Hi, we need a small AC servo motor for our range. The customers build machine tool loaders, tool changers and indexers, and want to drive an axis directly, with no gearbox. Plan for 30,000 a year on our own lines; we can pay for tooling. It needs 1.2 N m lasting, 5 N m peak, 6,000 rpm and 0.5 kW. The customers' 200 V three-phase amplifier gives 2.7 A lasting and 12.5 A peak. It also does the braking, so leave out a holding brake. We need absolute position at about a million counts a turn, with the turn count kept on the amplifier's 6 V battery.

It has to drop into existing machines. That means a 60 mm square flange with its corners inside an 80 mm circle, a 50 h7 pilot 3 mm high, and four M5 screws on a 70 mm circle, put in from behind with a straight key. The shaft end is plain, 14 h6, with its tip 30 mm in front of the mounting face and an M4 thread in it. Belts pull on that tip with up to 200 N sideways, and fitting a pulley pushes 50 N along the shaft. Stay within 115 mm behind the face, 50 mm above the axis, and no wider than the flange. Keep it under 1.5 kg.

The cables exist too, and both plug in from above. The power plug has four contacts, sits turned 45 degrees over a 12.6 x 14.8 mm shroud, and snaps under two hooks 23 mm apart. The signal plug is round, push-pull, ten contacts, for a 13 mm bore; that socket needs covering until it's used. Expect coolant and chips, so IP65 with the cables in, and air from 0 to 40 °C. The machine plate in front of the flange sheds heat at about 0.9 K/W.

# The design

**What the ratings ask of 60 mm**

At 6,000 rpm, 0.5 kW is only 0.8 N m (500 / 628). The hard points are 1.2 N m at standstill, where the winding gets hot, and 5 N m in bursts. The amplifier's 2.7 A means at least 0.44 N m per ampere. The back voltage rises with that same constant, and must stay under 200 V at full speed.

The side load sits on the shaft's tip. With bearing centres 8.5 and 78 mm behind the face, 200 N there puts 200 × 108 / 69.5 = 311 N on the front bearing and 111 N on the rear one.

**Twelve short coils**

A distributed winding has end turns that cross, so each end needs at least a second coil height. One coil on each of twelve teeth stands only 5 mm out of the stack, and can be needle-wound in place. I take eight poles, with 44 turns of 0.5 mm wire a tooth and four coils in series a phase.

The stack is 140 bonded sheets of 0.35 mm M270-35A, 55.5 mm across and 49 mm long. With an estimated 1.6 T in the 4.4 mm teeth, torque at 2.7 A is 1.5 × 4 pole pairs × 176 turns × (1.6 × 0.0044 × 0.049) × 3.82 A × 0.97 for skew = 1.35 N m. That gives 0.5 × 628 / √3 = 181 V between lines at 6,000 rpm.

A 0.25 mm film lines the slots, and PPS-GF40 insulators carry the wire over its edges. An FR4 ring board joins the coils, so no loose joints lie in the end turns.

**A body without a housing**

The M5 screws need a straight path, so the 59 mm square body is cut back to 19.2 mm from the centre planes at its corners. That leaves 5.55 mm round each screw's axis, where an M5 cap head needs 4.25.

Beside the stack only 1.75 mm is left for a wall. A die-cast housing with 1° of draft would lose 1.4 mm of that over its 78 mm length. An extruded one has no draft, but its socket pad would run the whole length unless milled away, and the end turns would still need potting.

So I mould the body round the wound core in a thermoset resin. Side slides form it without draft, and the same shot makes the pad and fills the end turns. Resin is a poor conductor and a poor bearing seat, so two A380 die castings go inside it. The front ring grips 20 mm of the stack with eight fingers in the body's lobes, and takes heat to the flange. The rear holder carries the rear bearing and the encoder. Four pressed steel rods tie the two together and carry earth past the varnished sheets.

One ground mandrel passes through ring, stack and bearing seat during moulding. It sets their axis and distance, so nothing is bored afterwards.

**Rotor at 6,000 rpm**

Sixteen NdFeB magnets sit in two rows on an eight-sided laminated core, with the rows 7.5° apart against cogging. An aramid band holds them, and the gap to the stator is 0.4 mm. Each 4.5 g magnet pulls outward with 0.0045 × 0.0136 × 628² = 24 N. Eight of them load the 0.2 × 24.5 mm band to about 6 MPa, where aramid in epoxy bears some 1,000. Brass discs at both ends take the balancing cuts.

The shaft is C45, ground at its seats. Under the oil seal it needs induction hardening, which isn't in the model yet. Its weakest section is the 14.3 mm circlip groove: 200 N × 34 mm gives 24 MPa in bending. A notch factor of 4 makes that 96 MPa, where C45 bears about 250 in rotating bending.

**Bearings that stay put when hot**

The front 6002 is fixed both ways, between a shoulder in the flange and a sprung keeper plate. The rear 6000 floats in the holder, under a wave washer of about 40 N, so the shaft can lengthen freely. At 311 N and a catalogue rating near 5.6 kN, the front bearing's life is (5600 / 311)³ million turns, about 16,000 hours at full speed. The washer's 40 N is too little to shorten that; the grease's life when hot is still to be worked out.

**Reading a million counts**

The disc could sit directly on the motor shaft. But at the tracks' 11 mm radius, 0.01 mm of eccentricity is worth about 150 counts, and the disc could only be centred in the finished motor. I give the encoder its own 3 mm shaft on two 683 bearings. It is built aside, and its disc is centred within 0.003 mm before the glue sets. Three tracks of about 256 periods, each split 4,096 times, give 1,048,576 counts.

A plastic cross joins the shafts. Sprung lips take up its play, since any backlash would show as a position error. The base is PPS-GF40, which slows heat on its way to the boards.

**Keeping coolant out**

A lip seal runs on the shaft. An O-ring sits between flange and body, sheet gaskets under the encoder cover and the power socket, and an O-ring under the signal socket. The 1.5 mm gaskets are squeezed to 1.2 mm. A TPE cap covers the signal socket until its plug goes in.

**How the pieces are made**

At 30,000 a year tools pay almost everywhere. Sheets, keeper and discs are stamped. Flange, ring, holder and the zinc latch plate are die-cast, and only seats, faces, holes and the O-ring's groove are machined on the aluminium ones. The encoder cover and both sockets are moulded in PBT-GF30, the sockets round their contacts. Bearings, seals, magnets, screws and the glass disc are bought.

**Leads, assembly and service**

Three phase leads run from terminals in a well under the power socket, and an earth lead from a tag on the holder. They are long enough to solder with the socket lifted aside. The earth pin makes first. Six signal wires loop beside the encoder to a keyed plug.

The stack is wound, joined to ring, rods and holder, and moulded in. The rotor is built up with its bearings and flange, goes in from the front, and is held by four M3 screws; the oil seal follows. Then come cross, encoder, cover and power socket. The encoder comes out from behind after the cover, but a new one must have its zero set again. The winding cannot be repaired.

**Check against the brief**

- Lasting 1.2 N m at 2.7 A: 1.35 N m cold. Magnets lose about 0.12% per kelvin, and theirs lies between the plate's 94 °C and the winding's 130 °C. That leaves 1.23 to 1.17 N m: not shown, to be tested hot.
- Peak 5 N m at 12.5 A: about 5.65 N m cold with saturation; the same hot loss leaves 5.15 to 4.9. Not shown either, to be tested hot.
- 6,000 rpm and 0.5 kW: 181 V of 200 V, or about 185 V in air at 0 °C. The winding's own drop under load is to be worked out, then tested while the magnets are cold.
- Side load 200 N: met, with 96 of about 250 MPa at the shaft's notch, and 147 N on the worst flange screw in a diagonal pull (111 × 72.5 / 4 × √(1/16² + 1/26.3²)), where an M3 of class 8.8 bears 2,900 N. The front bearing's 16,000 hours hang on its grease. Axial load 50 N: more than the washer's 40 N, so circlip and keeper must hold it; to be tested.
- Position: 1,048,576 counts by layout; the 4,096-fold split and the battery count are to be tested.
- Flange, pilot, shaft end, screw access: met, with 60 mm square in an 80 mm circle, 50 h7 x 3, holes on 70 mm, 14 h6 with M4 and its tip 30 mm out, and 5.55 mm for a 4.25 mm screw head. No brake is fitted.
- Plugs: met by size (12.6 x 14.8 mm shroud, hooks 23 mm apart, 13 mm bore), fit to be tested.
- Length 115 mm: met, 107.8 with the cap's eye. Height 50 mm: met, 43.3. Width: met, 60.
- Mass 1.5 kg: met, 1.3.
- IP65: to be tested.
- 40 °C air: the wire carries 13.8 A/mm² (2.7 / 0.196). About 60 W of copper loss puts the plate at 40 + 54 = 94 °C, and the winding near 130 °C by estimate. Metal at 94 °C burns a hand that touches it. It needs a guard on the customer's machine over plate and motor, open enough to leave the plate its 0.9 K/W; no drawing calls for one yet, and the customers are still to be asked. The encoder's light source is rated 100 °C and has little in hand; if it gets hotter, it must give way to one with a higher rating. To be tested.
- 30,000 a year: the processes suit it; the hand soldering and the centring of the discs are to be tested at that rate. Cost: not costed.

The hot torque stays open. At worst the 140 sheets give 1.17 N m lasting and 4.9 N m peak, short by 0.03 and 0.1. The magnets' heat must be worked out before release. If it is that high, six more sheets, or 2.1 mm, would give 1.17 × 146 / 140 = 1.22 N m and 4.9 × 146 / 140 = 5.1 N m. In return they would raise the back voltage from 181 to 189 V; the torque is still to be tested hot, and the full speed under load while the magnets are cold. The winding has no temperature sensor: the amplifier must work out its heat from the current. The cross slides at every turn, so its wear needs a long run. Four power leads are soldered by hand.

design.py (build123d, millimetres) builds the pieces and their assembly, and ends with product, the parts list, where each made piece names the folder of its shop programs. Its other words: bodies: what moves as one, the first standing still; joins: how the copies of a body hold; joints: a tree, each at 0 in the pose drawn; cables: drawn only; order: each copy with the way it comes from, and how far; show: about six seconds of the product at work; stands: false if it is held, hung or bolted down; mounted: what a wall, door or bench holds; part_of: the larger machine; in_place: wound, tied or threaded where it sits; carries: the load of its use; yearly: how many are made in a year; spec: the ratings, loads, sizes and flows of such a product; drives: what moves each axis; tolerances: datums, sizes and fits that matter, by piece. Part 1 of 3:

FILE: design.py
"""AC servo motor, 60 mm frame, 1.2 N m, 6,000 rpm, with absolute encoder and no brake."""

import functools
import math

from build123d import *


# Pieces on the motor's axis are built along Z, with Y up. A name that ends in _AT is a distance behind the mounting face.
# Pieces on top of the motor are built upright. A name that ends in _UP is a height above the axis.

# Front flange: 60 frame, pilot 50 h7, four holes for M5 on a 70 circle
FRAME, FRAME_CORNER_D, FLANGE_T, FLANGE_CHAMFER = 60, 80, 5.5, 1
PILOT_D, PILOT_H = 50, 3
BOLT_CIRCLE, BOLT_HOLE, BOLT_SINK = 70, 5.5, 5.9
TIE_X, TIE_Y = 26.3, 16  # the four screws of the flange, and the four of the cover
TIE_SEAT_AT, TIE_POCKET_R, TIE_POCKET_DRAFT = 3.5, 3.2, 11
SEAL_D, SEAL_W, SEAL_AT = 25, 4, -1.7
FLANGE_THROAT_D, FLANGE_HUB_D, FLANGE_RIM_D, FLANGE_FLOOR_AT = 23.5, 37, 46.4, 0.5
SPIGOT_D, SPIGOT_H, SPIGOT_PLAY = 51, 2.5, 0.03
STOCK, LEAD_IN = 0.5, 0.4  # machining stock on die castings; chamfer at seats

# Main bearings, 6002 and 6000, of clearance C3, with non-contact seals and urea grease for 150 C: bore, outside, width, inner ring's outside
FRONT_BEARING, FRONT_BEARING_AT = (15, 32, 9, 20.4), 4
REAR_BEARING, REAR_BEARING_AT = (10, 26, 8, 15.1), 74
KEEPER_T, KEEPER_BORE, KEEPER_R, KEEPER_EAR_R, KEEPER_NIP = 1.2, 27, 19.5, 3.4, 0.2  # the nip outlasts the ring's width of 0 to -0.12
KEEPER_AT = FRONT_BEARING_AT + FRONT_BEARING[2]
KEEPER_TAP, KEEPER_DRILL = 6, 8
CLIP_T, CLIP_GROOVE_D, CLIP_GROOVE_W = 1, 14.3, 1.1  # DIN 471 15 x 1
WAVE_D, WAVE_BORE, WAVE_T, WAVE_H = 25.6, 20.2, 0.3, 1.4  # 2.3 high when free; it gives 40 N once the bearings' play is taken up

# Shaft: end 14 h6 x 30, with an M4 centre hole
SHAFT_D, SHAFT_OUT, SHAFT_CHAMFER, SHAFT_STEP_AT, SHAFT_STEP_L = 14, 30, 0.5, -4, 1
END_TAP, END_DRILL, END_SINK = 10, 14, 4.6  # depths
COLLAR_D, CORE_SEAT_D, SHOULDER_D, SHAFT_END_AT = 19, 16, 12.5, 82
KEY_W, KEY_DEPTH, SLOT_W, SLOT_DEPTH = 3, 1.2, 3, 3.4
CENTRE_D, CENTRE_PILOT, CENTRE_DEPTH = 6.3, 1.6, 7  # the rear centre, whose cone goes on whole under the slot
JOURNAL_FIT = 0.006  # k5

# Stator core: 12 teeth
TEETH, SHEET_T, SHEETS, STACK_AT = 12, 0.35, 140, 22.5
STACK_L = SHEETS * SHEET_T
STACK_END_AT = STACK_AT + STACK_L
STACK_D, STACK_BORE, TOOTH_W, TIP_R, YOKE_R, SLOT_MOUTH, SLOT_CORNER_R = 55.5, 32, 4.4, 16.7, 24.6, 2, 0.5
PEG_R, PEG_W, PEG_L, PEG_H, END_SHEETS = 25, 1, 2.4, 1.3, 4  # only the end sheets have peg holes, which choke the teeth's flux
LINER_T, LINER_R, LINER_CUFF, LINER_FLAP_R = 0.25, 0.5, 2, 19.8  # creased film: cuffs and flaps keep the wire over 2 from the iron
LINER_L = STACK_L + 2 * LINER_CUFF

# Winding: 44 turns of 0.5 wire a tooth, four coils in series a phase, star. With its enamel the wire fills 61% of the room beside the needle's lane
COIL_IN_R, COIL_OUT_R, COIL_WINDOW, COIL_BUILD, COIL_GAP, WIRE_D = 17, 24.3, 5, 2.4, 1.4, 0.5
SADDLE_R, CHEEK_H, CHEEK_R, CHEEK_FLAT = 0.6, 6.2, 26.05, 25.75  # the cheek clears the front ring's bore, and its flat leaves room for the gate's vestige
SADDLE_H = LINER_CUFF + SADDLE_R
LEAD_RADII = (18.7, 23)
BOARD_T = 1
LINK_AT, LINK_D, LINK_BORE, LINK_HOLE, PHASE_HOLE = STACK_END_AT + CHEEK_H, 50.4, 32.8, 0.8, 1.2
TAB_X, TAB_UP, PHASE_X, PHASE_UP = (-8.6, 2), 28.7, (-7.2, -3.7, -0.2), 27.3
TERMINAL_D, TERMINAL_AT, TERMINAL_UP = 1, 75.3, 31.2

# Rotor: 8 poles in two skewed rows
POLES, SKEW, CORE_FLAT, CORE_PLAY, NUB_R = 8, 7.5, 12.3, 0.04, 0.45
MAGNET_W, MAGNET_T, MAGNET_EDGE, BAND_T = 9.2, 3.1, 1.8, 0.2
BALANCE_D, BALANCE_T = 29, 1.5

# Stator body
BODY, BODY_END_AT, LOBE, RELIEF_R, BODY_EDGE_R = 59, 83.5, 19.2, 4.5, 0.8
MANDREL_D, MANDREL_STEP_D = 33, 46  # the step leaves room for the keeper's screws
RING_D, RING_ROOM_D, RING_ROOM_AT, EAR_R, TIE_TAP, TIE_DRILL = 56, 52.6, 15.1, 2.4, 7, 9
FINGER_FOOT, FINGER_LAP, FINGER_SKIN, FINGER_DRAFT, FINGER_PLAY = 8.5, 20, 1.2, 0.7, 0.05  # the ring's eight fingers centre the stack, and draw its heat to the flange
ROD_R, ROD_D, ROD_HOLE, ROD_GRIP, ROD_SPARE, ROD_CHAMFER = 30.3, 2.55, 2.5, 4, 1, 0.3  # tie rods, knurled into reamed holes of ring and holder
LEDGE_AT, BARRIER_AT, BARRIER_X = 70.9, 69.5, (2, 3)  # in the well: the terminals' ledge, and the wall between them and the earth tag
PACKING, PACKING_GROOVE = (53, 1), 0.75  # O-ring bore and cord

# Rear bearing holder
HOLDER_HUB_D, HOLDER_HUB_AT, HOLDER_PLATE_AT, HOLDER_BOSS_D, HOLDER_FACE_AT = 29.4, 74.5, 80.5, 48.6, 86.5
HOLDER_THROAT_D, REGISTER_D, REGISTER_H, FLOAT_PLAY = 20, 36, 2, 0.01
HOLDER_FLOOR_AT = REAR_BEARING_AT + REAR_BEARING[2] + WAVE_H
LEG_AT, LEG_IN_R, LEG_TAP, LEG_DRILL, BASE_TAP, BASE_DRILL = 69.5, 28, 6, 7, 4.2, 4.9  # these holes are blind, so that no resin gets in
ARM_AT, ARM_W, ARM_UP, ARM_FOOT, POST_D, POST_TAP, POST_DRILL = 72.1, 5.4, 28, 18, 4.8, 5.2, 6  # three arms, with posts for the earth tag and the latch plate
EARTH_AT, EARTH_X, EARTH_UP, EARTH_PLUG_L, TAG_T = 74.7, 5.8, 29.2, 3.3, 0.3

# Encoder
CROSS_D, CROSS_T, CROSS_PLAY, HUB_D, HUB_FLATS = 11, 1.2, 0.3, 9, 5  # the hub stops the cross before its fork reaches the base
JAW_H, JAW_T, JAW_LEAD, TONGUE_L, FORK_L = 3.2, 1.2, 0.3, 8.4, 7.4
LIP_T, LIP_CLEAR, TONGUE_NIP, FORK_NIP = 0.7, 0.1, 0.11, 0.14  # each lip is bent by its nip, and holds the stiff jaw on its flank with about 6 N; the fork opens when hot
LIP_CREST = JAW_H - JAW_LEAD - 0.1
HUB_AT = SHAFT_END_AT + CROSS_T + 2 * CROSS_PLAY
ENCODER_BEARING, ENCODER_BEARING_AT, ENCODER_PITCH, GLUE_PLAY = (3, 7, 3, 4.3), 87.3, 3.2, 0.02  # two shielded 683 with urea grease for 150 C, a gap apart, bonded under preload
ENCODER_LIP_AT = ENCODER_BEARING_AT + ENCODER_PITCH + ENCODER_BEARING[2]
ENCODER_COLLAR_D, STEP_D, STEP_T, ENCODER_END_AT = 4.2, 8, 0.8, 97.9
BASE_D, BASE_ROOM_D, BASE_HUB_D, BASE_THROAT_D, DECK_AT, DECK_T, BASE_LIP_T = 38, 33, 11, 5.6, 93, 2, 0.8
BASE_SCREW_X, BASE_EAR_R, BASE_EAR_T, BASE_SPIGOT_H, BASE_BOSS_D = 21.8, 3, 2.5, 1.5, 4
DISC_D, DISC_BORE, DISC_T, DISC_AT, TRACK_R = 26, 3.2, 0.8, 95.5, 11  # the bore's play is the room for centring the tracks
SPACER_T, SPACER_BORE, PUSH_RING_D, PUSH_RING_T = 0.5, 3.1, 7, 0.2
DUST_WALL, DUST_LAP, DUST_BOSS_D, MAIN_AT = 1.3, 0.8, 4.6, 98.5
BOARD_SCREW_R, BOARD_SCREW_ANGLES, BOARD_HOLE, BOARD_SCREW_L, BOARD_PILOT, BOARD_PILOT_DEPTH = 15.8, (30, 150, 225), 2.2, 12, 1.7, 6.1
LAMP_D, LAMP_L, LAMP_BLOCK_W, LAMP_BLOCK_AT, LAMP_BLOCK_H, LAMP_PITCH, LAMP_FOOT_Y = 3, 3, 6, 97, 3, 1.8, -6
DETECTOR_RADII, DETECTOR_ANGLES, DETECTOR_PEG_PLACES, DETECTOR_PEG_D = (6.6, 17.2), (240, 345), ((9.2, 325), (14.8, 249)), 1.5  # a peg on each side of the array
STRIP_R, STRIP_ANGLE, STRIP_PINS, STRIP_PITCH, STRIP_H, STRIP_TAIL, PIN_HOLE = 15, 318, 8, 1.27, 4, 0.4, 0.65
PLUG_WAYS, PLUG_PITCH, PLUG_UP, PLUG_H = 6, 1, 18.5, 2.8

# Encoder cover
COVER_END_AT, COVER_LUG_T, COVER_TOP_UP, COVER_DRAFT, COVER_EDGE_R = 105, 5, 28.6, 1, 0.4
SIDE_LOBE, SHOULDER_X, SHOULDER_Y, RECESS_R = 11.9, 22.7, 18.6, 3.7
COVER_BACK_T = 2
ROOM_SIDE = [(27.2, 9.6, 1), (22.6, 9.6, 3), (20.4, 14, 3), (20.4, 16.6, 1), (16.9, 19.6, 3)]  # its four corners slip over the holder's boss with 0.3 of play
ROOM_TOP, ROOM_BOTTOM = [(16.9, 22.2, 0.8), (14.2, 22.2, 0.8), (14.2, 26.3, 0.8)], [(16.9, 26.9, 0.8)]  # the top has the screws' bosses
GASKET_T, GASKET_SEAT, GASKET_LAND, GASKET_PLAY = 1.5, 1.2, 1, 0.1

# Signal socket and its cap
SIGNAL_AT, SIGNAL_L, SIGNAL_W, SIGNAL_T, SIGNAL_CORNER_R = 94.8, 20, 37.8, 2, 2.5
SIGNAL_SCREWS = (13.6, 32.8)
SIGNAL_SCREW_L, SIGNAL_PILOT, SIGNAL_PILOT_DEPTH = 7, 2.1, 5.5
BARREL_D, BARREL_BORE, BARREL_H, NECK_D, NECK_BORE, NECK_H = 16.4, 13, 7.6, 12, 9.6, 1.8
LOCK_D, LOCK_Z, LOCK_W = 14.2, 7, 1.4
SIGNAL_RING, SIGNAL_GROOVE, SIGNAL_PITCH, SIGNAL_ROWS, CONTACT_D, SIGNAL_TAIL = (12, 1.5), 1.15, 2.2, (3, 4, 3), 1, 1.4
CAP_D, CAP_H, CAP_EDGE_R, EYE_AT_R, EYE_R, EYE_HOLE, EYE_T, EYE_DROP, EYE_ANGLE = 19.5, 9.7, 1.1, 11.3, 2.1, 1.6, 1.3, 1.2, 15
CAP_TOP_T, CAP_GRIP = 1.6, 0.4

# Power socket, turned on its pad
POWER_AT, POWER_ANGLE, PAD_UP = 69, -45, 31.6
LATCH_L, LATCH_W, LATCH_T, LATCH_CORNER_R = 23.4, 37.4, 2.7, 3
LATCH_SCREWS, LATCH_SCREW_SHIFT, LATCH_BORE_D, LATCH_BORE_H = (11.2, 28.2), 1, 6.2, 1.1
HOOK_PITCH, HOOK_W, HOOK_T, HOOK_SHIFT, HOOK_H, HOOK_NOSE, HOOK_NOSE_W, HOOK_NOSE_H = 23, 3, 3.8, 0.2, 6.6, 1.2, 1.8, 3
SHROUD, SHROUD_ROOM, SHROUD_R, SHROUD_H = (12.6, 14.8), (9.4, 11.5), 2.2, 11.7
SHROUD_GROOVE_Z, SHROUD_GROOVE_W, SHROUD_GROOVE_DEPTH, SHROUD_CORD = 7.6, 1.6, 0.7, 1
DIVIDER_T, DIVIDER_DROP, PLINTH, PLINTH_R, PLINTH_H, POWER_PINS = 0.8, 2, 16.2, 3.8, 3.3, (5, 6)
WINGS, POWER_PIN_L, EARTH_PIN_L, EARTH_CELL = (9.8, 18.8), 3.6, 5.1, 2  # the earth pin makes first and breaks last
CELL_KEY, CELL_KEY_DROP, FOOT_KEY = 2, 1, (3, 1.2)  # one way in for the plug, and one for the shell in its plate
FOOT, FOOT_T, WELL, SHELL_FLOOR_Z, SHELL_FLOOR_T, POWER_TAIL_Z = (20.8, 20), 1.2, (17.8, 17), 3.4, 1.6, 2.2
FOOT_R, FOOT_POCKET_R = 1.5, 0.5  # the pocket's tighter corner leaves room for the vestige of the foot's gate
FOOT_PLAY, PLINTH_PLAY, POWER_CONTACT_D, INSERT_D, INSERT_L = 0.1, 0.15, 1.4, 3.5, 5

# Leads, long enough to be soldered and plugged with their socket lifted aside
POWER_WIRE_D, SIGNAL_WIRE_D = 1.1, 0.7  # ETFE, AWG 22 and AWG 30
PHASE_LEADS, LEAD_UP = {"black": (3, 10), "white": (1, 45), "red": (0, 65)}, 30.4  # each phase's contact, and the angle and height at which its lead meets the terminal
POWER_SLACK = {  # W, V, U and earth, coiled in the well: places from the middle of the pad, and headings
    "black": [((-0.6, -1.8, -1.7), (-0.3, 0.8, -0.6)), ((-3.2, 0.3, -3.1), (-1, 0.2, -0.2)), ((-6.5, -0.3, -3.2), (-0.8, -0.6, 0.1)), ((-8.2, -4, -2.6), (0.1, -1, 0.2))],
    "white": [((-0.9, 3.2, -0.8), (-0.7, -0.4, -0.7)), ((-4.7, -0.1, -1.9), (-0.4, -0.9, 0.1)), ((-3.8, -5.5, -1.9), (0.7, -0.7, 0))],
    "red": [((-1.8, 2, -3.3), (-0.9, 0.3, -0.1)), ((-7.4, 0.4, -2.6), (-0.6, -0.7, 0.4)), ((-7.4, -5, -0.9), (0.6, -0.8, 0.2))],
    "green": [((-5.4, 1, -1.4), (-0.6, 0.6, -0.5)), ((-5.9, 5.3, -3.3), (0.4, 0.9, -0.2)), ((-3.1, 7.7, -3.1), (0.9, 0.3, 0.3))],
}
HARNESS = {"green": 7, "white": 9, "blue": 3, "orange": 6, "black": 0, "red": 2}  # shield, serial pair, battery, 0 V and 5 V, with their contacts
LOOP_R, LOOP_AT, LOOP_PITCH, LOOP_BEND, LOOP_ANGLES = 21.7, 87.9, 0.8, 2.8, (55, 35)  # the harness's loop, between encoder and cover

CLEAR = {2: 2.4, 2.5: 2.9, 3: 3.4}  # ISO 273 medium
CORE_DRILL = {2: 1.6, 2.5: 2.05, 3: 2.5, 4: 3.3}
FROM_FLOOR = (Align.CENTER, Align.CENTER, Align.MIN)
FROM_TOP = (Align.CENTER, Align.CENTER, Align.MAX)


def polar(radius, angle):
    return radius * math.cos(math.radians(angle)), radius * math.sin(math.radians(angle))


def corners(length, width, shift=0):
    return [(shift + a * length / 2, b * width / 2) for a, b in ((1, 1), (-1, 1), (-1, -1), (1, -1))]


def lean(height, degrees):
    return height * math.tan(math.radians(degrees))


TIES = corners(2 * TIE_X, 2 * TIE_Y)
TIE_R = math.hypot(TIE_X, TIE_Y)
TIE_ANGLES = [math.degrees(math.atan2(y, x)) for x, y in TIES]
ROD_PLACES = [polar(ROD_R, a) for a in TIE_ANGLES]
BOLTS = [polar(BOLT_CIRCLE / 2, 45 + 90 * k) for k in range(4)]
KEEPER_SCREWS = [polar(KEEPER_R, 90 + 120 * k) for k in range(3)]
BASE_SCREWS = [(BASE_SCREW_X, 0), (-BASE_SCREW_X, 0)]
BOARD_SCREWS = [polar(BOARD_SCREW_R, a) for a in BOARD_SCREW_ANGLES]
DETECTOR_PEGS = [polar(*place) for place in DETECTOR_PEG_PLACES]
STRIP = Rot(Z=STRIP_ANGLE) * Pos(STRIP_R, 0)
STRIP_HOLES = [tuple((STRIP * Pos(0, (k - (STRIP_PINS - 1) / 2) * STRIP_PITCH)).position)[:2] for k in range(STRIP_PINS)]
LAMP_FEET = [(side * LAMP_PITCH / 2, LAMP_FOOT_Y) for side in (-1, 1)]
TOOTH_ANGLES = [360 * k / TEETH for k in range(TEETH)]
HALF_PITCH = 180 / TEETH
LATCH_HOLES = corners(*LATCH_SCREWS, LATCH_SCREW_SHIFT)
INSERT_HOLES = [(x, y) for x, y in LATCH_HOLES if x < 0]  # the other two screws go into the rear holder, and earth the plate
LATCH_POSTS = [(y, PAD_UP, POWER_AT + x) for x, y in LATCH_HOLES if x > 0]
EARTH_POST = (EARTH_X, EARTH_UP, EARTH_AT)
SIGNAL_HOLES = corners(*SIGNAL_SCREWS)
SIGNAL_PINS = [((1 - row) * SIGNAL_PITCH, (k - (count - 1) / 2) * SIGNAL_PITCH) for row, count in enumerate(SIGNAL_ROWS) for k in range(count)]


def on_top(at, up):
    """An upright frame on top of the motor, in the coordinates of a piece on the axis."""
    return Plane(origin=(0, up, at), x_dir=(0, 0, 1), z_dir=(0, 1, 0))


def section(*points):
    """Half of a round piece's section, from (radius, z) points."""
    with BuildSketch(Plane.XZ) as half:
        with BuildLine():
            Polyline(*points, close=True)
        make_face()
    return half.sketch


def rounded(points, plane=Plane.XY):
    """An outline from (x, y, corner radius) points."""
    with BuildSketch(plane) as outline:
        with BuildLine():
            Polyline(*[p[:2] for p in points], close=True)
        make_face()
        for x, y, radius in points:
            if radius:
                fillet(outline.vertices().sort_by_distance((x, y, 0))[0], radius)
    return outline.sketch


def four_ways(quarter, lower=None):
    """The points of one quarter, mirrored about both axes; the lower half may have a quarter of its own."""
    top, bottom = (side + [(-x, y, r) for x, y, r in reversed(side)] for side in (quarter, lower or quarter))
    return top + [(x, -y, r) for x, y, r in reversed(bottom)]


def drawn_in(points, by):
    """The points of a counter-clockwise outline, moved inward."""
    moved = []
    for before, (x, y, radius), after in zip(points[-1:] + points, points, points[1:] + points):
        a, b = Vector(x - before[0], y - before[1]).normalized(), Vector(after[0] - x, after[1] - y).normalized()
        shift = Vector(-a.Y - b.Y, a.X + b.X) * (by / (1 + a.dot(b)))
        moved.append((x + shift.X, y + shift.Y, radius and radius - math.copysign(by, a.cross(b).Z)))
    return moved


def drafted(points, at, length, draft=COVER_DRAFT):
    """The two ends of a wall with draft."""
    return [rounded(points, Plane.XY.offset(at)), rounded(drawn_in(points, lean(length, draft)), Plane.XY.offset(at + length))]


# The square section, with its corners relieved for the mounting bolts
BODY_SECTION = four_ways([(BODY / 2, LOBE, BODY_EDGE_R), (LOBE, LOBE, RELIEF_R), (LOBE, BODY / 2, BODY_EDGE_R)])


def sector(inner, outer, gap, plane=Plane.XY):
    """One tooth's share of the ring between two flats, less the gap to its neighbours."""
    half = [(r, lean(r, HALF_PITCH) - gap / 2 / math.cos(math.radians(HALF_PITCH)), 0) for r in (inner, outer)]
    return rounded([(x, -y, r) for x, y, r in half] + half[::-1], plane)


def blind_hole(d, depth):
    """A drilled hole with its point, from z = 0 downward."""
    return section((0, 0), (d / 2, 0), (d / 2, -depth), (0, -depth - lean(d / 2, 20)))


@functools.cache
def tapped_hole(d, tapped, drilled):
    """The room of a blind tapped hole, from z = 0 downward."""
    with BuildPart() as hole:
        revolve(blind_hole(CORE_DRILL[d], drilled), Axis.Z)
        Cylinder(d / 2, tapped, align=FROM_TOP)
    return hole.part


def facing_front(points, at):
    return [Location((x, y, at), (180, 0, 0)) for x, y in points]


def facing_back(points, at):
    return [Location((x, y, at)) for x, y in points]


def facing_up(points):
    return [on_top(at, up).location * Pos(0, x) for x, up, at in points]


# ---------------------------------------------------------------- flange and shaft


@functools.cache
def flange_casting():
    hub_end = KEEPER_AT - KEEPER_NIP + STOCK
    with BuildPart() as casting:
        with BuildSketch(Plane.XY.offset(FLANGE_T + STOCK)):
            Rectangle(FRAME, FRAME)
            Circle(FRAME_CORNER_D / 2, mode=Mode.INTERSECT)
        extrude(amount=-(FLANGE_T + STOCK - FLANGE_CHAMFER), taper=1.5)
        extrude(casting.faces().sort_by(Axis.Z)[0], amount=FLANGE_CHAMFER + STOCK, taper=40)
        pilot, spigot, rim = PILOT_D / 2 + STOCK, SPIGOT_D / 2 + STOCK, FLANGE_T + SPIGOT_H + STOCK
        revolve(section((0, -PILOT_H - STOCK), (pilot, -PILOT_H - STOCK), (pilot + 0.2, 0), (spigot + 0.2, FLANGE_T), (spigot, rim), (0, rim)), Axis.Z)
        # cored from behind, between rim and bearing hub
        revolve(rounded([(0, FLANGE_FLOOR_AT, 0), (FLANGE_RIM_D / 2 - 0.4, FLANGE_FLOOR_AT, 1), (FLANGE_RIM_D / 2, rim, 0), (0, rim, 0)], Plane.XZ), Axis.Z, mode=Mode.SUBTRACT)
        with BuildSketch(Plane.XY.offset(hub_end)) as hub:
            Circle(FLANGE_HUB_D / 2)
            with Locations(*KEEPER_SCREWS):
                Circle(KEEPER_EAR_R - 0.6)
            fillet(hub.vertices().filter_by(lambda v: abs(math.hypot(v.X, v.Y) - FLANGE_HUB_D / 2) < 0.01 and abs(v.Y) > 0.01), 1)
        extrude(amount=FLANGE_FLOOR_AT - hub_end, taper=-2)
        with BuildSketch(Plane.XY.offset(FLANGE_FLOOR_AT)):  # ribs that tie the screw bosses to the rim
            with PolarLocations(FLANGE_RIM_D / 2 - 0.4, 3, 90):
                Rectangle(3, 4.4)
        extrude(amount=FLANGE_T - FLANGE_FLOOR_AT, taper=3)
        throat, seat = FLANGE_THROAT_D / 2 - STOCK, FRONT_BEARING[1] / 2 - STOCK
        revolve(section((0, -PILOT_H - STOCK), (throat + 0.6, -PILOT_H - STOCK), (throat, FRONT_BEARING_AT + STOCK), (seat - 0.4, FRONT_BEARING_AT + STOCK), (seat, hub_end), (0, hub_end)), Axis.Z, mode=Mode.SUBTRACT)
        with BuildSketch(Plane.XY.offset(TIE_SEAT_AT)):  # open-sided counterbores
            with Locations(*[(math.copysign(TIE_X + TIE_POCKET_R, x), y) for x, y in TIES]):
                SlotCenterToCenter(2 * TIE_POCKET_R, 2 * TIE_POCKET_R)
        extrude(amount=-(TIE_SEAT_AT + STOCK), taper=-TIE_POCKET_DRAFT, mode=Mode.SUBTRACT)
    return casting.part


FLANGE_FRONT = [(SEAL_D / 2 + 0.5, -PILOT_H), (PILOT_D / 2 - 0.5, -PILOT_H), (PILOT_D / 2, 0.5 - PILOT_H), (PILOT_D / 2, 0), (FRAME_CORNER_D / 2 + 1, 0)]
FLANGE_SEAL_BORE = [(SEAL_D / 2 + 0.5, -PILOT_H), (SEAL_D / 2, 0.8 - PILOT_H), (SEAL_D / 2, SEAL_AT + SEAL_W), (FLANGE_THROAT_D / 2, SEAL_AT + SEAL_W), (FLANGE_THROAT_D / 2, FRONT_BEARING_AT)]
HUB_END_AT, SPIGOT_END_AT, SPIGOT_R = KEEPER_AT - KEEPER_NIP, FLANGE_T + SPIGOT_H, (SPIGOT_D - SPIGOT_PLAY) / 2
FLANGE_SEAT = [(FRONT_BEARING[1] / 2 + LEAD_IN, HUB_END_AT), (FRONT_BEARING[1] / 2, HUB_END_AT - LEAD_IN), (FRONT_BEARING[1] / 2, FRONT_BEARING_AT), (FLANGE_THROAT_D / 2, FRONT_BEARING_AT)]
FLANGE_BACK = [(FLANGE_RIM_D / 2 - 0.3, SPIGOT_END_AT), (SPIGOT_R - LEAD_IN, SPIGOT_END_AT), (SPIGOT_R, SPIGOT_END_AT - LEAD_IN), (SPIGOT_R, FLANGE_T), (FRAME_CORNER_D / 2 + 1, FLANGE_T)]


def make_front_flange():
    with BuildPart() as flange:
        add(flange_casting())
        revolve(section(*FLANGE_FRONT[::-1], *FLANGE_SEAL_BORE[1:], *FLANGE_SEAT[-2::-1], (FLANGE_BACK[0][0], HUB_END_AT), *FLANGE_BACK), Axis.Z, mode=Mode.INTERSECT)
        with Locations(*facing_front(BOLTS, 0)):
            CounterSinkHole(BOLT_HOLE / 2, BOLT_SINK / 2, FLANGE_T + 1, 90)
        with Locations(*facing_front(TIES, 0)):
            Hole(CLEAR[3] / 2, FLANGE_T + 1)
        with Locations(*facing_back(KEEPER_SCREWS, HUB_END_AT)):
            add(tapped_hole(2.5, KEEPER_TAP, KEEPER_DRILL), mode=Mode.SUBTRACT)
    return flange.part


def make_bearing_keeper():
    with BuildPart() as keeper:
        with BuildSketch() as plate:
            Circle(FLANGE_HUB_D / 2)
            with Locations(*KEEPER_SCREWS):
                Circle(KEEPER_EAR_R)
            fillet(plate.vertices().filter_by(lambda v: abs(math.hypot(v.X, v.Y) - FLANGE_HUB_D / 2) < 0.01 and abs(v.Y) > 0.01), 1.5)
            Circle(KEEPER_BORE / 2, mode=Mode.SUBTRACT)
            with Locations(*KEEPER_SCREWS):
                Circle(CLEAR[2.5] / 2, mode=Mode.SUBTRACT)
        extrude(amount=KEEPER_T)
    return keeper.part


FRONT_JOURNAL_R, REAR_JOURNAL_R = (FRONT_BEARING[0] + JOURNAL_FIT) / 2, (REAR_BEARING[0] + JOURNAL_FIT) / 2
COLLAR_END_AT, CORE_SEAT_END_AT, KEYWAY_AT = STACK_AT - BALANCE_T, STACK_END_AT + BALANCE_T + LEAD_IN, STACK_AT
SHAFT_FRONT = [
    (SHAFT_D / 2 - SHAFT_CHAMFER, -SHAFT_OUT), (SHAFT_D / 2, SHAFT_CHAMFER - SHAFT_OUT), (SHAFT_D / 2, SHAFT_STEP_AT),
    (FRONT_JOURNAL_R, SHAFT_STEP_AT + SHAFT_STEP_L), (FRONT_JOURNAL_R, KEEPER_AT), (COLLAR_D / 2, KEEPER_AT), (COLLAR_D / 2, COLLAR_END_AT),
]
SHAFT_REAR = [
    (REAR_JOURNAL_R - LEAD_IN, SHAFT_END_AT), (REAR_JOURNAL_R, SHAFT_END_AT - LEAD_IN), (REAR_JOURNAL_R, REAR_BEARING_AT), (SHOULDER_D / 2, REAR_BEARING_AT),
    (SHOULDER_D / 2, CORE_SEAT_END_AT), (CORE_SEAT_D / 2 - LEAD_IN, CORE_SEAT_END_AT), (CORE_SEAT_D / 2, CORE_SEAT_END_AT - LEAD_IN), (CORE_SEAT_D / 2, COLLAR_END_AT),
]


def make_shaft():
    with BuildPart() as shaft:
        revolve(section((0, -SHAFT_OUT), *SHAFT_FRONT, *SHAFT_REAR[::-1], (0, SHAFT_END_AT)), Axis.Z)
        with BuildSketch(Plane.XY.offset(FRONT_BEARING_AT)):  # circlip groove
            Circle(COLLAR_D / 2)
            Circle(CLIP_GROOVE_D / 2, mode=Mode.SUBTRACT)
        extrude(amount=-CLIP_GROOVE_W, mode=Mode.SUBTRACT)
        with Locations(*facing_front([(0, 0)], -SHAFT_OUT)):
            add(tapped_hole(4, END_TAP, END_DRILL), mode=Mode.SUBTRACT)
            Cone(0, END_SINK / 2, END_SINK / 2 / math.tan(math.radians(30)), align=FROM_TOP, mode=Mode.SUBTRACT)
        with BuildSketch(on_top((KEYWAY_AT + REAR_BEARING_AT) / 2, CORE_SEAT_D / 2 - KEY_DEPTH)):  # keyway for the rotor sheets
            SlotCenterToCenter(REAR_BEARING_AT - KEYWAY_AT, KEY_W)
        extrude(amount=KEY_DEPTH + 0.1, mode=Mode.SUBTRACT)
        with Locations((0, 0, SHAFT_END_AT)):  # drives the encoder
            Box(COLLAR_D, SLOT_W, SLOT_DEPTH, align=FROM_TOP, mode=Mode.SUBTRACT)
            Cone(0, CENTRE_D / 2, CENTRE_D / 2 / math.tan(math.radians(30)), align=FROM_TOP, mode=Mode.SUBTRACT)
        revolve(Pos(Z=SHAFT_END_AT) * blind_hole(CENTRE_PILOT, CENTRE_DEPTH), Axis.Z, mode=Mode.SUBTRACT)
    return shaft.part


# ---------------------------------------------------------------- rotor


def rotor_bore():
    """The bore with its key, which lies half the skew off a pole: turned over, a sheet serves the second row."""
    with BuildSketch() as bore:
        Circle((CORE_SEAT_D + CORE_PLAY) / 2)
        with Locations((0, CORE_SEAT_D / 2 - KEY_DEPTH + 0.2)):
            Rectangle(KEY_W - CORE_PLAY, 2 * KEY_DEPTH, align=(Align.CENTER, Align.MIN), mode=Mode.SUBTRACT)
        fillet(bore.vertices().filter_by(lambda v: v.Y > 1), 0.2)
    return bore.sketch


def make_rotor_lamination():
    with BuildPart() as sheet:
        with BuildSketch():
            core = RegularPolygon(CORE_FLAT, POLES, major_radius=False, rotation=(360 / POLES + SKEW) / 2)
            with PolarLocations(core.radius, POLES, (360 / POLES + SKEW) / 2):  # nubs that place the magnets
                Circle(NUB_R)
        extrude(amount=SHEET_T)
        extrude(rotor_bore(), amount=SHEET_T, mode=Mode.SUBTRACT)
    return sheet.part


def make_magnet():
    with BuildPart() as magnet:
        with BuildSketch():
            with BuildLine():
                Polyline((MAGNET_EDGE, MAGNET_W / 2), (0, MAGNET_W / 2), (0, -MAGNET_W / 2), (MAGNET_EDGE, -MAGNET_W / 2))
                ThreePointArc((MAGNET_EDGE, -MAGNET_W / 2), (MAGNET_T, 0), (MAGNET_EDGE, MAGNET_W / 2))
            make_face()
        extrude(amount=STACK_L / 2)
    return magnet.part


def make_ring(outside, bore, height):
    with BuildPart() as ring:
        Cylinder(outside / 2, height, align=FROM_FLOOR)
        Cylinder(bore / 2, height, align=FROM_FLOOR, mode=Mode.SUBTRACT)
    return ring.part


def make_magnet_band():
    return make_ring(2 * (CORE_FLAT + MAGNET_T + BAND_T), 2 * (CORE_FLAT + MAGNET_T), STACK_L)


def make_balance_disc():
    return make_ring(BALANCE_D, CORE_SEAT_D + CORE_PLAY, BALANCE_T)


# ---------------------------------------------------------------- stator but for the body


def slot_wall(inset=0):
    """One side of a slot that lies along X: tooth tip, tooth root and the middle of the yoke."""
    flank = -TOOTH_W / 2 - inset
    turn = Rot(Z=HALF_PITCH)
    tip, root = ((turn * Pos(r, flank)).position for r in (TIP_R + inset, YOKE_R - inset))
    return (tip.X, tip.Y), (root.X, root.Y), ((YOKE_R - inset) / math.cos(math.radians(HALF_PITCH)), 0)


def slot_corners():
    """A slot with its mouth, which opens into the bore."""
    tip, root, middle = slot_wall()
    side = [(STACK_BORE / 2 - 1, SLOT_MOUTH / 2, 0), (tip[0] + lean(tip[1] - SLOT_MOUTH / 2, HALF_PITCH), SLOT_MOUTH / 2, 0.2), (*tip, SLOT_CORNER_R), (*root, SLOT_CORNER_R)]
    return [(x, -y, r) for x, y, r in side] + [(*middle, SLOT_CORNER_R)] + side[::-1]


def make_stator_lamination():
    slot = rounded(slot_corners())
    with BuildPart() as sheet:
        with BuildSketch():
            Circle(STACK_D / 2)
            Circle(STACK_BORE / 2, mode=Mode.SUBTRACT)
            with PolarLocations(0, TEETH, HALF_PITCH):
                add(slot, mode=Mode.SUBTRACT)
        extrude(amount=SHEET_T)
    return sheet.part


def make_stator_end_lamination():
    with BuildPart() as sheet:
        add(make_stator_lamination())
        with BuildSketch():
            with PolarLocations(PEG_R, TEETH):  # for the insulators' pegs
                SlotOverall(PEG_L, PEG_W, rotation=90)
        extrude(amount=SHEET_T, mode=Mode.SUBTRACT)
    return sheet.part


def liner_line(inset):
    """One face of the film: its flaps stand out through the mouth while the coils are wound, and are then folded up between them."""
    tip, root, middle = slot_wall(inset)
    flap, radius = COIL_GAP / 2 - LINER_T + inset, LINER_R - inset
    side = [(LINER_FLAP_R, flap, 0), (tip[0] + lean(tip[1] - flap, HALF_PITCH), flap, radius), (*tip, radius), (*root, radius)]
    return [(x, -y, r) for x, y, r in side] + [(*middle, radius)] + side[::-1]


def make_slot_liner():
    with BuildPart() as liner:
        extrude(rounded(liner_line(0) + liner_line(LINER_T)[::-1]), amount=LINER_L, dir=(0, 0, 1))
    return liner.part


def cheeks(outer_r, inner_to, outer_from):
    """The two walls of an insulator, between which the coil is wound."""
    inner, outer = sector(STACK_BORE / 2 - 1, inner_to, SLOT_MOUTH), sector(outer_from, outer_r + 1, COIL_GAP)
    with BuildSketch() as walls:
        add([inner, outer])
        Circle(outer_r, mode=Mode.INTERSECT)
        Circle(STACK_BORE / 2, mode=Mode.SUBTRACT)
    return walls.sketch


def make_tooth_insulator():
    """It stands between the cuffs of two liners, and lifts the wire over their edges."""
    walls, half = cheeks(CHEEK_R, TIP_R, YOKE_R), TOOTH_W / 2
    with BuildPart() as insulator:
        with BuildSketch():
            add(walls)
            Rectangle(2 * CHEEK_FLAT, STACK_D, mode=Mode.INTERSECT)
            with Locations((TIP_R, 0), (YOKE_R, 0)):
                Rectangle(2 * (COIL_IN_R - TIP_R), TOOTH_W - 2 * LINER_R)
        extrude(amount=CHEEK_H, dir=(0, 0, 1), taper=0.6)
        saddle = [(-half, 0, 0), (half, 0, 0), (half - 0.05, SADDLE_H, SADDLE_R), (0.05 - half, SADDLE_H, SADDLE_R)]
        extrude(rounded(saddle, Plane.YZ.offset(TIP_R - 0.2)), amount=YOKE_R - TIP_R + 0.4, dir=(1, 0, 0))
        with BuildSketch():
            with Locations((PEG_R, 0)):
                SlotOverall(PEG_L - 0.1, PEG_W - 0.1, rotation=90)
        extrude(amount=-PEG_H)
    return insulator.part


@functools.cache
def coil_pack():
    """A coil's outside, with its two wire ends; z = 0 is the stack's front."""
    rise = SADDLE_H + COIL_BUILD
    with BuildPart() as pack:
        extrude(sector(COIL_IN_R, COIL_OUT_R, COIL_GAP, Plane.XY.offset(-rise)), amount=STACK_L + 2 * rise, dir=(0, 0, 1))
        with BuildSketch(Plane.YZ):
            with Locations((0, STACK_L / 2)):
                RectangleRounded(2 * lean(COIL_OUT_R, HALF_PITCH), STACK_L + 2 * rise, COIL_BUILD + SADDLE_R)
        extrude(amount=STACK_D / 2, mode=Mode.INTERSECT)
        with Locations(*[(r, 0, STACK_L + SADDLE_H + 1) for r in LEAD_RADII]):
            Cylinder(WIRE_D / 2, CHEEK_H - SADDLE_H - 1 + BOARD_T, align=FROM_FLOOR)
    return pack.part


def make_coil():  # the turns are drawn as one solid pack
    with BuildPart() as coil:
        add(coil_pack())
        with BuildSketch(Plane.YZ):
            with Locations((0, STACK_L / 2)):
                RectangleRounded(COIL_WINDOW, STACK_L + 2 * SADDLE_H, SADDLE_R)
        extrude(amount=STACK_D / 2, mode=Mode.SUBTRACT)
    return coil.part


def link_outline():
    with BuildSketch() as outline:
        Circle(LINK_D / 2)
        with Locations((TAB_X[0], TAB_UP)):
            Rectangle(TAB_X[1] - TAB_X[0], TAB_UP - LINK_BORE / 2, align=(Align.MIN, Align.MAX))
        fillet(outline.vertices().filter_by(lambda v: LINK_BORE / 2 < v.Y < TAB_UP - 1), 1)
        Circle(LINK_BORE / 2, mode=Mode.SUBTRACT)
    return outline.sketch


def make_connection_board():
    with BuildPart() as board:
        extrude(link_outline(), amount=BOARD_T)
        with Locations(*[polar(r, a) for a in TOOTH_ANGLES for r in LEAD_RADII]):
            Hole(LINK_HOLE / 2)
        with Locations(*[(x, PHASE_UP) for x in PHASE_X]):
            Hole(PHASE_HOLE / 2)
    return board.part


@functools.cache
def make_phase_terminal():
    """A right-angle pin, soldered into the board before moulding; its upright end stands free in the well."""
    with BuildPart() as terminal:
        with BuildLine() as path:
            FilletPolyline((0, PHASE_UP, LINK_AT + BOARD_T), (0, PHASE_UP, TERMINAL_AT), (0, TERMINAL_UP, TERMINAL_AT), radius=TERMINAL_D)
        with BuildSketch(Plane(origin=path.wire() @ 0, z_dir=path.wire() % 0)):
            Circle(TERMINAL_D / 2)
        sweep(path=path.wire())
    return terminal.part


FINGER_END_AT, FINGER_R = STACK_AT + FINGER_LAP, (STACK_D + FINGER_PLAY) / 2
ROD_AT, ROD_L = FINGER_END_AT - ROD_GRIP, LEG_AT - FINGER_END_AT + 2 * ROD_GRIP
ROD_SECTION = [(0, 0), (ROD_D / 2 - ROD_CHAMFER, 0), (ROD_D / 2, ROD_CHAMFER), (ROD_D / 2, ROD_L - ROD_CHAMFER), (ROD_D / 2 - ROD_CHAMFER, ROD_L), (0, ROD_L)]


def make_tie_rod():
    """Ties the holder to the ring, and carries the earth past the varnished sheets to the flange."""
    with BuildPart() as rod:
        revolve(section(*ROD_SECTION), Axis.Z)
    return rod.part


def rod_hole():
    """Deeper than the rod goes, for the reamer's lead and so that a gauge sets the length between ring and holder; from z = 0 downward."""
    r, depth = ROD_HOLE / 2, ROD_GRIP + ROD_SPARE
    with BuildPart() as hole:
        revolve(section((0, 0), (r + ROD_CHAMFER, 0), (r, -ROD_CHAMFER), (r, -depth), (0, -depth - lean(r, 20))), Axis.Z)
    return hole.part


@functools.cache
def front_ring_blank(stock=0):
    """The ring's outside, with two fingers in each lobe of the body; those at the sides take the flange screws and the tie rods."""
    side, top, front, length = BODY / 2 - FINGER_SKIN, LOBE - FINGER_SKIN, FLANGE_T - stock, STACK_AT - FLANGE_T + 2 * stock
    outline = [(side - 3, FINGER_FOOT - 2, 0), (side, FINGER_FOOT, 1), (side, top, 1.5), (top + 0.6, top, 0)]
    with BuildPart() as pair:
        loft(drafted(outline, front, FINGER_END_AT - front, FINGER_DRAFT), ruled=True)
        mirror(about=Plane.XZ)
    with BuildPart() as blank:
        with Locations((0, 0, front)):
            Cone(RING_D / 2, RING_D / 2 - lean(length, 1), length, align=FROM_FLOOR, rotation=(0, 0, TIE_ANGLES[0]))
        with PolarLocations(0, 4):
            add(pair.part)
        with Locations(*facing_back(TIES, front)):
            Cone(EAR_R, EAR_R - lean(FINGER_END_AT - front, FINGER_DRAFT), FINGER_END_AT - front, align=FROM_FLOOR)
    return blank.part


RING_BORE = [(FINGER_R + 0.3, FINGER_END_AT), (FINGER_R, FINGER_END_AT - 0.6), (FINGER_R, STACK_AT), (RING_ROOM_D / 2, STACK_AT), (RING_ROOM_D / 2, RING_ROOM_AT), (SPIGOT_D / 2, RING_ROOM_AT)]
RING_MOUTH = [(SPIGOT_D / 2 + 0.3, FLANGE_T), (SPIGOT_D / 2, FLANGE_T + 0.3)]


@functools.cache
def packing_groove():
    """Milled in the ring. A rib of the body's mould fills it, and its outer wall is the resin."""
    return Pos(Z=FLANGE_T) * make_ring(RING_D, PACKING[0], PACKING_GROOVE)


@functools.cache
def make_front_ring():
    groove, hole = packing_groove(), rod_hole()
    with BuildPart() as ring:
        add(front_ring_blank())
        revolve(section((0, FLANGE_T), *RING_MOUTH, *RING_BORE[::-1], (0, FINGER_END_AT)), Axis.Z, mode=Mode.SUBTRACT)
        add(groove, mode=Mode.SUBTRACT)
        with Locations(*facing_front(TIES, FLANGE_T)):
            add(tapped_hole(3, TIE_TAP, TIE_DRILL), mode=Mode.SUBTRACT)
        with Locations(*facing_back(ROD_PLACES, FINGER_END_AT)):
            add(hole, mode=Mode.SUBTRACT)
    return ring.part


@functools.cache
def holder_arms(stock=0):
    """Three arms that reach over the end turns, each with a post on top."""
    posts, room = [EARTH_POST, *LATCH_POSTS], RING_ROOM_D / 2
    with BuildPart() as arms:
        with BuildSketch(Plane.XY.offset(BODY_END_AT)):
            with Locations(*[(x, ARM_FOOT) for x, _, _ in posts]):
                Rectangle(ARM_W, PAD_UP - ARM_FOOT, align=(Align.CENTER, Align.MIN))
        extrude(amount=ARM_AT - BODY_END_AT, taper=1)
        split(bisect_by=on_top(0, ARM_UP), keep=Keep.BOTTOM)
        revolve(section((0, ARM_AT), (room + lean(HOLDER_PLATE_AT - ARM_AT, 1), ARM_AT), (room, HOLDER_PLATE_AT), (0, HOLDER_PLATE_AT)), Axis.Z, mode=Mode.SUBTRACT)
        for x, up, at in posts:
            with Locations(*facing_up([(x, ARM_UP, at)])):
                Cone(POST_D / 2, POST_D / 2 - lean(up + stock - ARM_UP, 2), up + stock - ARM_UP, align=FROM_FLOOR)
    return arms.part


@functools.cache
def rear_holder_blank(stock=0):
    """The holder's outside: hub, plate, arms, and four legs that take the cover screws. None of it touches the stack."""
    arms = holder_arms(stock)
    with BuildPart() as blank:
        hub, boss, back = HOLDER_HUB_D / 2, HOLDER_BOSS_D / 2, Plane.XY.offset(BODY_END_AT)
        revolve(rounded([(0, HOLDER_HUB_AT, 0), (hub, HOLDER_HUB_AT, 0), (hub + 0.2, HOLDER_PLATE_AT, 1), (boss, HOLDER_PLATE_AT, 0), (boss, BODY_END_AT, 0), (0, BODY_END_AT, 0)], Plane.XZ), Axis.Z)
        with BuildSketch(back):
            Circle(SPIGOT_D / 2)
            with Locations(*[Rot(Z=a) * Pos(TIE_R - 2 * EAR_R, 0) for a in TIE_ANGLES]):
                SlotCenterToCenter(4 * EAR_R, 2 * EAR_R)
        extrude(amount=HOLDER_PLATE_AT - BODY_END_AT, taper=1)
        with BuildSketch(back):
            with Locations(*[Rot(Z=a) * Pos((TIE_R + LEG_IN_R + EAR_R) / 2, 0) for a in TIE_ANGLES]):
                SlotCenterToCenter(TIE_R - LEG_IN_R - EAR_R, 2 * EAR_R)
        extrude(amount=LEG_AT - BODY_END_AT, taper=1)
        add(arms)
        if stock:
            extrude(blank.faces().filter_by(Plane.XY).group_by(Axis.Z)[-1], amount=stock)
        revolve(section((0, BODY_END_AT), (boss + stock, BODY_END_AT), (boss + 0.7 * stock, HOLDER_FACE_AT + stock), (0, HOLDER_FACE_AT + stock)), Axis.Z)
    return blank.part


HOLDER_SEAT_R, REGISTER_AT = (REAR_BEARING[1] + FLOAT_PLAY) / 2, HOLDER_FACE_AT - REGISTER_H
HOLDER_SEAT = [(HOLDER_SEAT_R + LEAD_IN, HOLDER_HUB_AT), (HOLDER_SEAT_R, HOLDER_HUB_AT + LEAD_IN), (HOLDER_SEAT_R, HOLDER_FLOOR_AT), (HOLDER_THROAT_D / 2, HOLDER_FLOOR_AT)]
HOLDER_REGISTER = [(REGISTER_D / 2 + 0.3, HOLDER_FACE_AT), (REGISTER_D / 2, HOLDER_FACE_AT - 0.3), (REGISTER_D / 2, REGISTER_AT), (HOLDER_THROAT_D / 2, REGISTER_AT)]


@functools.cache
def make_rear_holder():
    hole = rod_hole()
    with BuildPart() as holder:
        add(rear_holder_blank())
        revolve(section((0, HOLDER_HUB_AT), *HOLDER_SEAT, *HOLDER_REGISTER[::-1], (0, HOLDER_FACE_AT)), Axis.Z, mode=Mode.SUBTRACT)
        with Locations(*facing_back(TIES, BODY_END_AT)):
            add(tapped_hole(3, LEG_TAP, LEG_DRILL), mode=Mode.SUBTRACT)
        with Locations(*facing_front(ROD_PLACES, LEG_AT)):
            add(hole, mode=Mode.SUBTRACT)
        with Locations(*facing_back(BASE_SCREWS, HOLDER_FACE_AT)):
            add(tapped_hole(2.5, BASE_TAP, BASE_DRILL), mode=Mode.SUBTRACT)
        with Locations(*facing_up(LATCH_POSTS)):
            add(tapped_hole(2.5, POST_TAP, POST_DRILL), mode=Mode.SUBTRACT)
        with Locations(*facing_up([EARTH_POST])):
            Hole(2.5 / 2, EARTH_PLUG_L + 1)
    return holder.part

@functools.cache
def wound_core():
    """All that stands in the body's mould: ring, holder and inserts as finished, and the board with its holes full of solder."""
    # resin also creeps between the wires, into the slots' mouths, and round the liners and the cheeks; those gaps are drawn shut
    ring, holder, rod, hole, insert, terminal, pack = make_front_ring(), make_rear_holder(), make_tie_rod(), rod_hole(), make_insert(), make_phase_terminal(), coil_pack()
    walls = cheeks(RING_ROOM_D / 2 + 0.3, COIL_IN_R, COIL_OUT_R)
    with BuildPart() as tooth:
        for at in (STACK_AT - CHEEK_H, STACK_END_AT + LINER_CUFF):
            extrude(Pos(Z=at) * walls, amount=CHEEK_H - LINER_CUFF, dir=(0, 0, 1))
        with Locations((0, 0, STACK_AT)):
            add(pack)
    floor, board = slot_wall(LINER_T)[2][0] - lean(COIL_GAP / 2, HALF_PITCH), link_outline()
    channel = rounded([(x, y, 0) for x, y in corners(floor - LINER_FLAP_R, COIL_GAP, (floor + LINER_FLAP_R) / 2)])  # resin fills each slot between its two coils
    with BuildPart() as core:
        for radius, at, length in ((FINGER_R, STACK_AT, STACK_L), (RING_ROOM_D / 2 + 0.2, STACK_AT - LINER_CUFF, LINER_L)):
            with BuildSketch(Plane.XY.offset(at)):
                Circle(radius)
                Circle(STACK_BORE / 2 - 0.01, mode=Mode.SUBTRACT)  # the stagger of the sheets
                with PolarLocations(0, TEETH, HALF_PITCH):
                    add(channel, mode=Mode.SUBTRACT)
            extrude(amount=length)
        with PolarLocations(0, TEETH):
            add(tooth.part)
        extrude(Pos(Z=LINK_AT) * board, amount=BOARD_T)
        with Locations(*[(x, 0) for x in PHASE_X]):
            add(terminal)
        add(holder)
        add(ring)
        with Locations(*facing_back(ROD_PLACES, FINGER_END_AT), *facing_front(ROD_PLACES, LEG_AT)):  # the rods shut their holes
            add(hole)
        with Locations(*facing_back(ROD_PLACES, ROD_AT)):
            add(rod)
        with Locations(*[on_top(POWER_AT, PAD_UP).location * Pos(x, y) for x, y in INSERT_HOLES]):
            add(insert)
    return core.part


@functools.cache
def body_skin():
    with BuildPart() as skin:
        extrude(rounded(BODY_SECTION, Plane.XY.offset(FLANGE_T)), amount=BODY_END_AT - FLANGE_T, dir=(0, 0, 1))
        with BuildSketch(on_top(POWER_AT, BODY / 2 - 1)):  # pad for the power socket
            RectangleRounded(LATCH_L, LATCH_W, LATCH_CORNER_R)
        extrude(amount=PAD_UP - BODY / 2 + 1, taper=2)
    return skin.part


@functools.cache
def body_bore():
    """The room for keeper and rotor, which one ground mandrel keeps.

    It fits the ring's bore, the stack's bore and the holder's bearing seat, and ends on that seat's floor: so it sets their axis and their distance."""
    face, groove = STACK_AT - CHEEK_H, packing_groove()
    with BuildPart() as bore:
        revolve(section((0, FLANGE_T), *RING_MOUTH, (SPIGOT_D / 2, RING_ROOM_AT), (MANDREL_STEP_D / 2, RING_ROOM_AT), (MANDREL_STEP_D / 2 - 0.1, face), (MANDREL_D / 2, face), (STACK_BORE / 2 + 0.01, HOLDER_HUB_AT), *HOLDER_SEAT, (HOLDER_THROAT_D / 2, BODY_END_AT), (0, BODY_END_AT)), Axis.Z)
        add(groove)
    return bore.part


@functools.cache
def body_well():
    """The well for the power leads, with the seat of its gasket, and the plugs that keep resin out of the inserts and the earth thread."""
    with BuildPart() as well:
        with BuildSketch(on_top(POWER_AT, PAD_UP)):
            RectangleRounded(*WELL, 0.5)
        extrude(amount=STACK_D / 2 - PAD_UP - 2, taper=0.6)
        Cylinder(STACK_D / 2, BODY_END_AT, align=FROM_FLOOR, mode=Mode.SUBTRACT)
        with BuildSketch(on_top(POWER_AT, PAD_UP)):
            RectangleRounded(*FOOT, FOOT_R)
        extrude(amount=-GASKET_SEAT, taper=2)
        with BuildSketch(on_top(LEDGE_AT, EARTH_UP)):
            Rectangle(*FOOT, align=(Align.MIN, Align.CENTER))
        extrude(amount=-2 * CHEEK_H, taper=-2, mode=Mode.SUBTRACT)
        with BuildSketch(on_top(BARRIER_AT, TERMINAL_UP)):  # it also stops the tag's tail as the screw is loosened
            with Locations((0, BARRIER_X[0])):
                Rectangle(POWER_AT + WELL[0] / 2 - 0.1 - BARRIER_AT, BARRIER_X[1] - BARRIER_X[0], align=Align.MIN)
        extrude(amount=-CHEEK_H, taper=-2, mode=Mode.SUBTRACT)
        with Locations(*[on_top(POWER_AT, PAD_UP).location * Pos(x, y) for x, y in INSERT_HOLES]):
            Cylinder(2.5 / 2, INSERT_L, align=FROM_TOP)
        with Locations(*facing_up([EARTH_POST])):
            Cylinder(2.5 / 2, EARTH_PLUG_L, align=FROM_TOP)
    return well.part


def make_stator_body():
    with BuildPart() as body:
        add(body_skin())
        add(wound_core(), mode=Mode.SUBTRACT)
        add(body_bore(), mode=Mode.SUBTRACT)
        add(body_well(), mode=Mode.SUBTRACT)
    return body.solids().sort_by(SortBy.VOLUME)[-1]  # the resin doesn't reach the blind holes, whose mouths the mould shuts


# ---------------------------------------------------------------- encoder


def jaw_section(flank, way):
    """The stiff jaw, which carries the torque; way points from the flank into the plastic."""
    return rounded([(flank + way * y, z, 0) for y, z in ((0, 0), (0, JAW_H - JAW_LEAD), (JAW_LEAD, JAW_H), (JAW_T - 0.04, JAW_H), (JAW_T, 0))], Plane.YZ)


def lip_section(flank, way, nip, stock):
    """The springy lip, which bears by the bead at its tip only."""
    clear, crest = LIP_CLEAR, LIP_CREST
    points = ((clear, 0), (clear + 0.02, crest - 0.6), (-nip, crest - 0.1), (-nip, crest), (JAW_LEAD - nip, JAW_H), (clear + LIP_T + 0.9 * stock, JAW_H), (clear + LIP_T + stock, 0))
    return rounded([(flank + way * y, z, 0) for y, z in points], Plane.YZ)


def coupling_cross_blank(stock=0):
    """A tongue for the shaft's slot and, across it, a fork for the hub's flats."""
    with BuildPart() as cross:
        Cylinder(CROSS_D / 2, CROSS_T, align=FROM_FLOOR)
        for seat, half, way, length, nip, back in ((Rot(X=180), SLOT_W / 2, -1, TONGUE_L, TONGUE_NIP, 1.5 * stock), (Pos(Z=CROSS_T) * Rot(Z=90), HUB_FLATS / 2, 1, FORK_L, FORK_NIP, stock / 2)):
            extrude(seat * jaw_section(-half, -way), amount=length / 2, both=True)
            extrude(seat * lip_section(half, way, nip, back), amount=length / 2, both=True)
    return cross.part


def make_coupling_cross():
    return coupling_cross_blank()


HUB_BORE_R, HUB_BACK_AT = ENCODER_BEARING[0] / 2, ENCODER_BEARING_AT - 0.3
HUB_OUTSIDE = [(ENCODER_COLLAR_D / 2, ENCODER_BEARING_AT), (ENCODER_COLLAR_D / 2, HUB_BACK_AT), (HUB_D / 2, HUB_BACK_AT), (HUB_D / 2, HUB_AT)]


def make_encoder_hub():
    with BuildPart() as hub:
        revolve(section((HUB_BORE_R, ENCODER_BEARING_AT), *HUB_OUTSIDE, (HUB_BORE_R, HUB_AT)), Axis.Z)
        with Locations((0, 0, HUB_AT)):
            Box(HUB_FLATS, 2 * HUB_D, ENCODER_BEARING_AT - HUB_AT, align=FROM_FLOOR, mode=Mode.INTERSECT)
    return hub.part


ENCODER_R, ENCODER_NOSE_AT = (ENCODER_BEARING[0] - GLUE_PLAY) / 2, HUB_AT + 0.5
ENCODER_FRONT = [(ENCODER_R - 0.3, ENCODER_NOSE_AT), (ENCODER_R, ENCODER_NOSE_AT + 0.3), (ENCODER_R, ENCODER_LIP_AT), (ENCODER_COLLAR_D / 2, ENCODER_LIP_AT),
                 (ENCODER_COLLAR_D / 2, DISC_AT - STEP_T), (STEP_D / 2, DISC_AT - STEP_T), (STEP_D / 2, DISC_AT)]
ENCODER_REAR = [(ENCODER_R - 0.3, ENCODER_END_AT), (ENCODER_R, ENCODER_END_AT - 0.3), (ENCODER_R, DISC_AT)]


def make_encoder_shaft():
    with BuildPart() as shaft:
        revolve(section((0, ENCODER_NOSE_AT), *ENCODER_FRONT, *ENCODER_REAR[::-1], (0, ENCODER_END_AT)), Axis.Z)
    return shaft.part


def make_encoder_disc():
    return make_ring(DISC_D, DISC_BORE, DISC_T)


def make_disc_spacer():
    return make_ring(STEP_D, SPACER_BORE, SPACER_T)


def make_push_on_ring():
    with BuildPart() as ring:
        revolve(section((PUSH_RING_D / 2, 0), (ENCODER_R + 1, 0), (ENCODER_R - 0.01, 0.35), (ENCODER_R - 0.01, 0.35 + PUSH_RING_T), (ENCODER_R + 1, PUSH_RING_T), (PUSH_RING_D / 2, PUSH_RING_T)), Axis.Z)
    return ring.part


DUST_BORE_R, BASE_SPIGOT_R, BASE_LIP_AT = BASE_D / 2 - DUST_WALL, (REGISTER_D - SPIGOT_PLAY) / 2, ENCODER_LIP_AT + BASE_LIP_T
BASE_FOOT_AT = HOLDER_FACE_AT - BASE_SPIGOT_H
BASE_SPIGOT = [(BASE_SPIGOT_R - 0.3, BASE_FOOT_AT), (BASE_SPIGOT_R, BASE_FOOT_AT + 0.3), (BASE_SPIGOT_R, HOLDER_FACE_AT)]
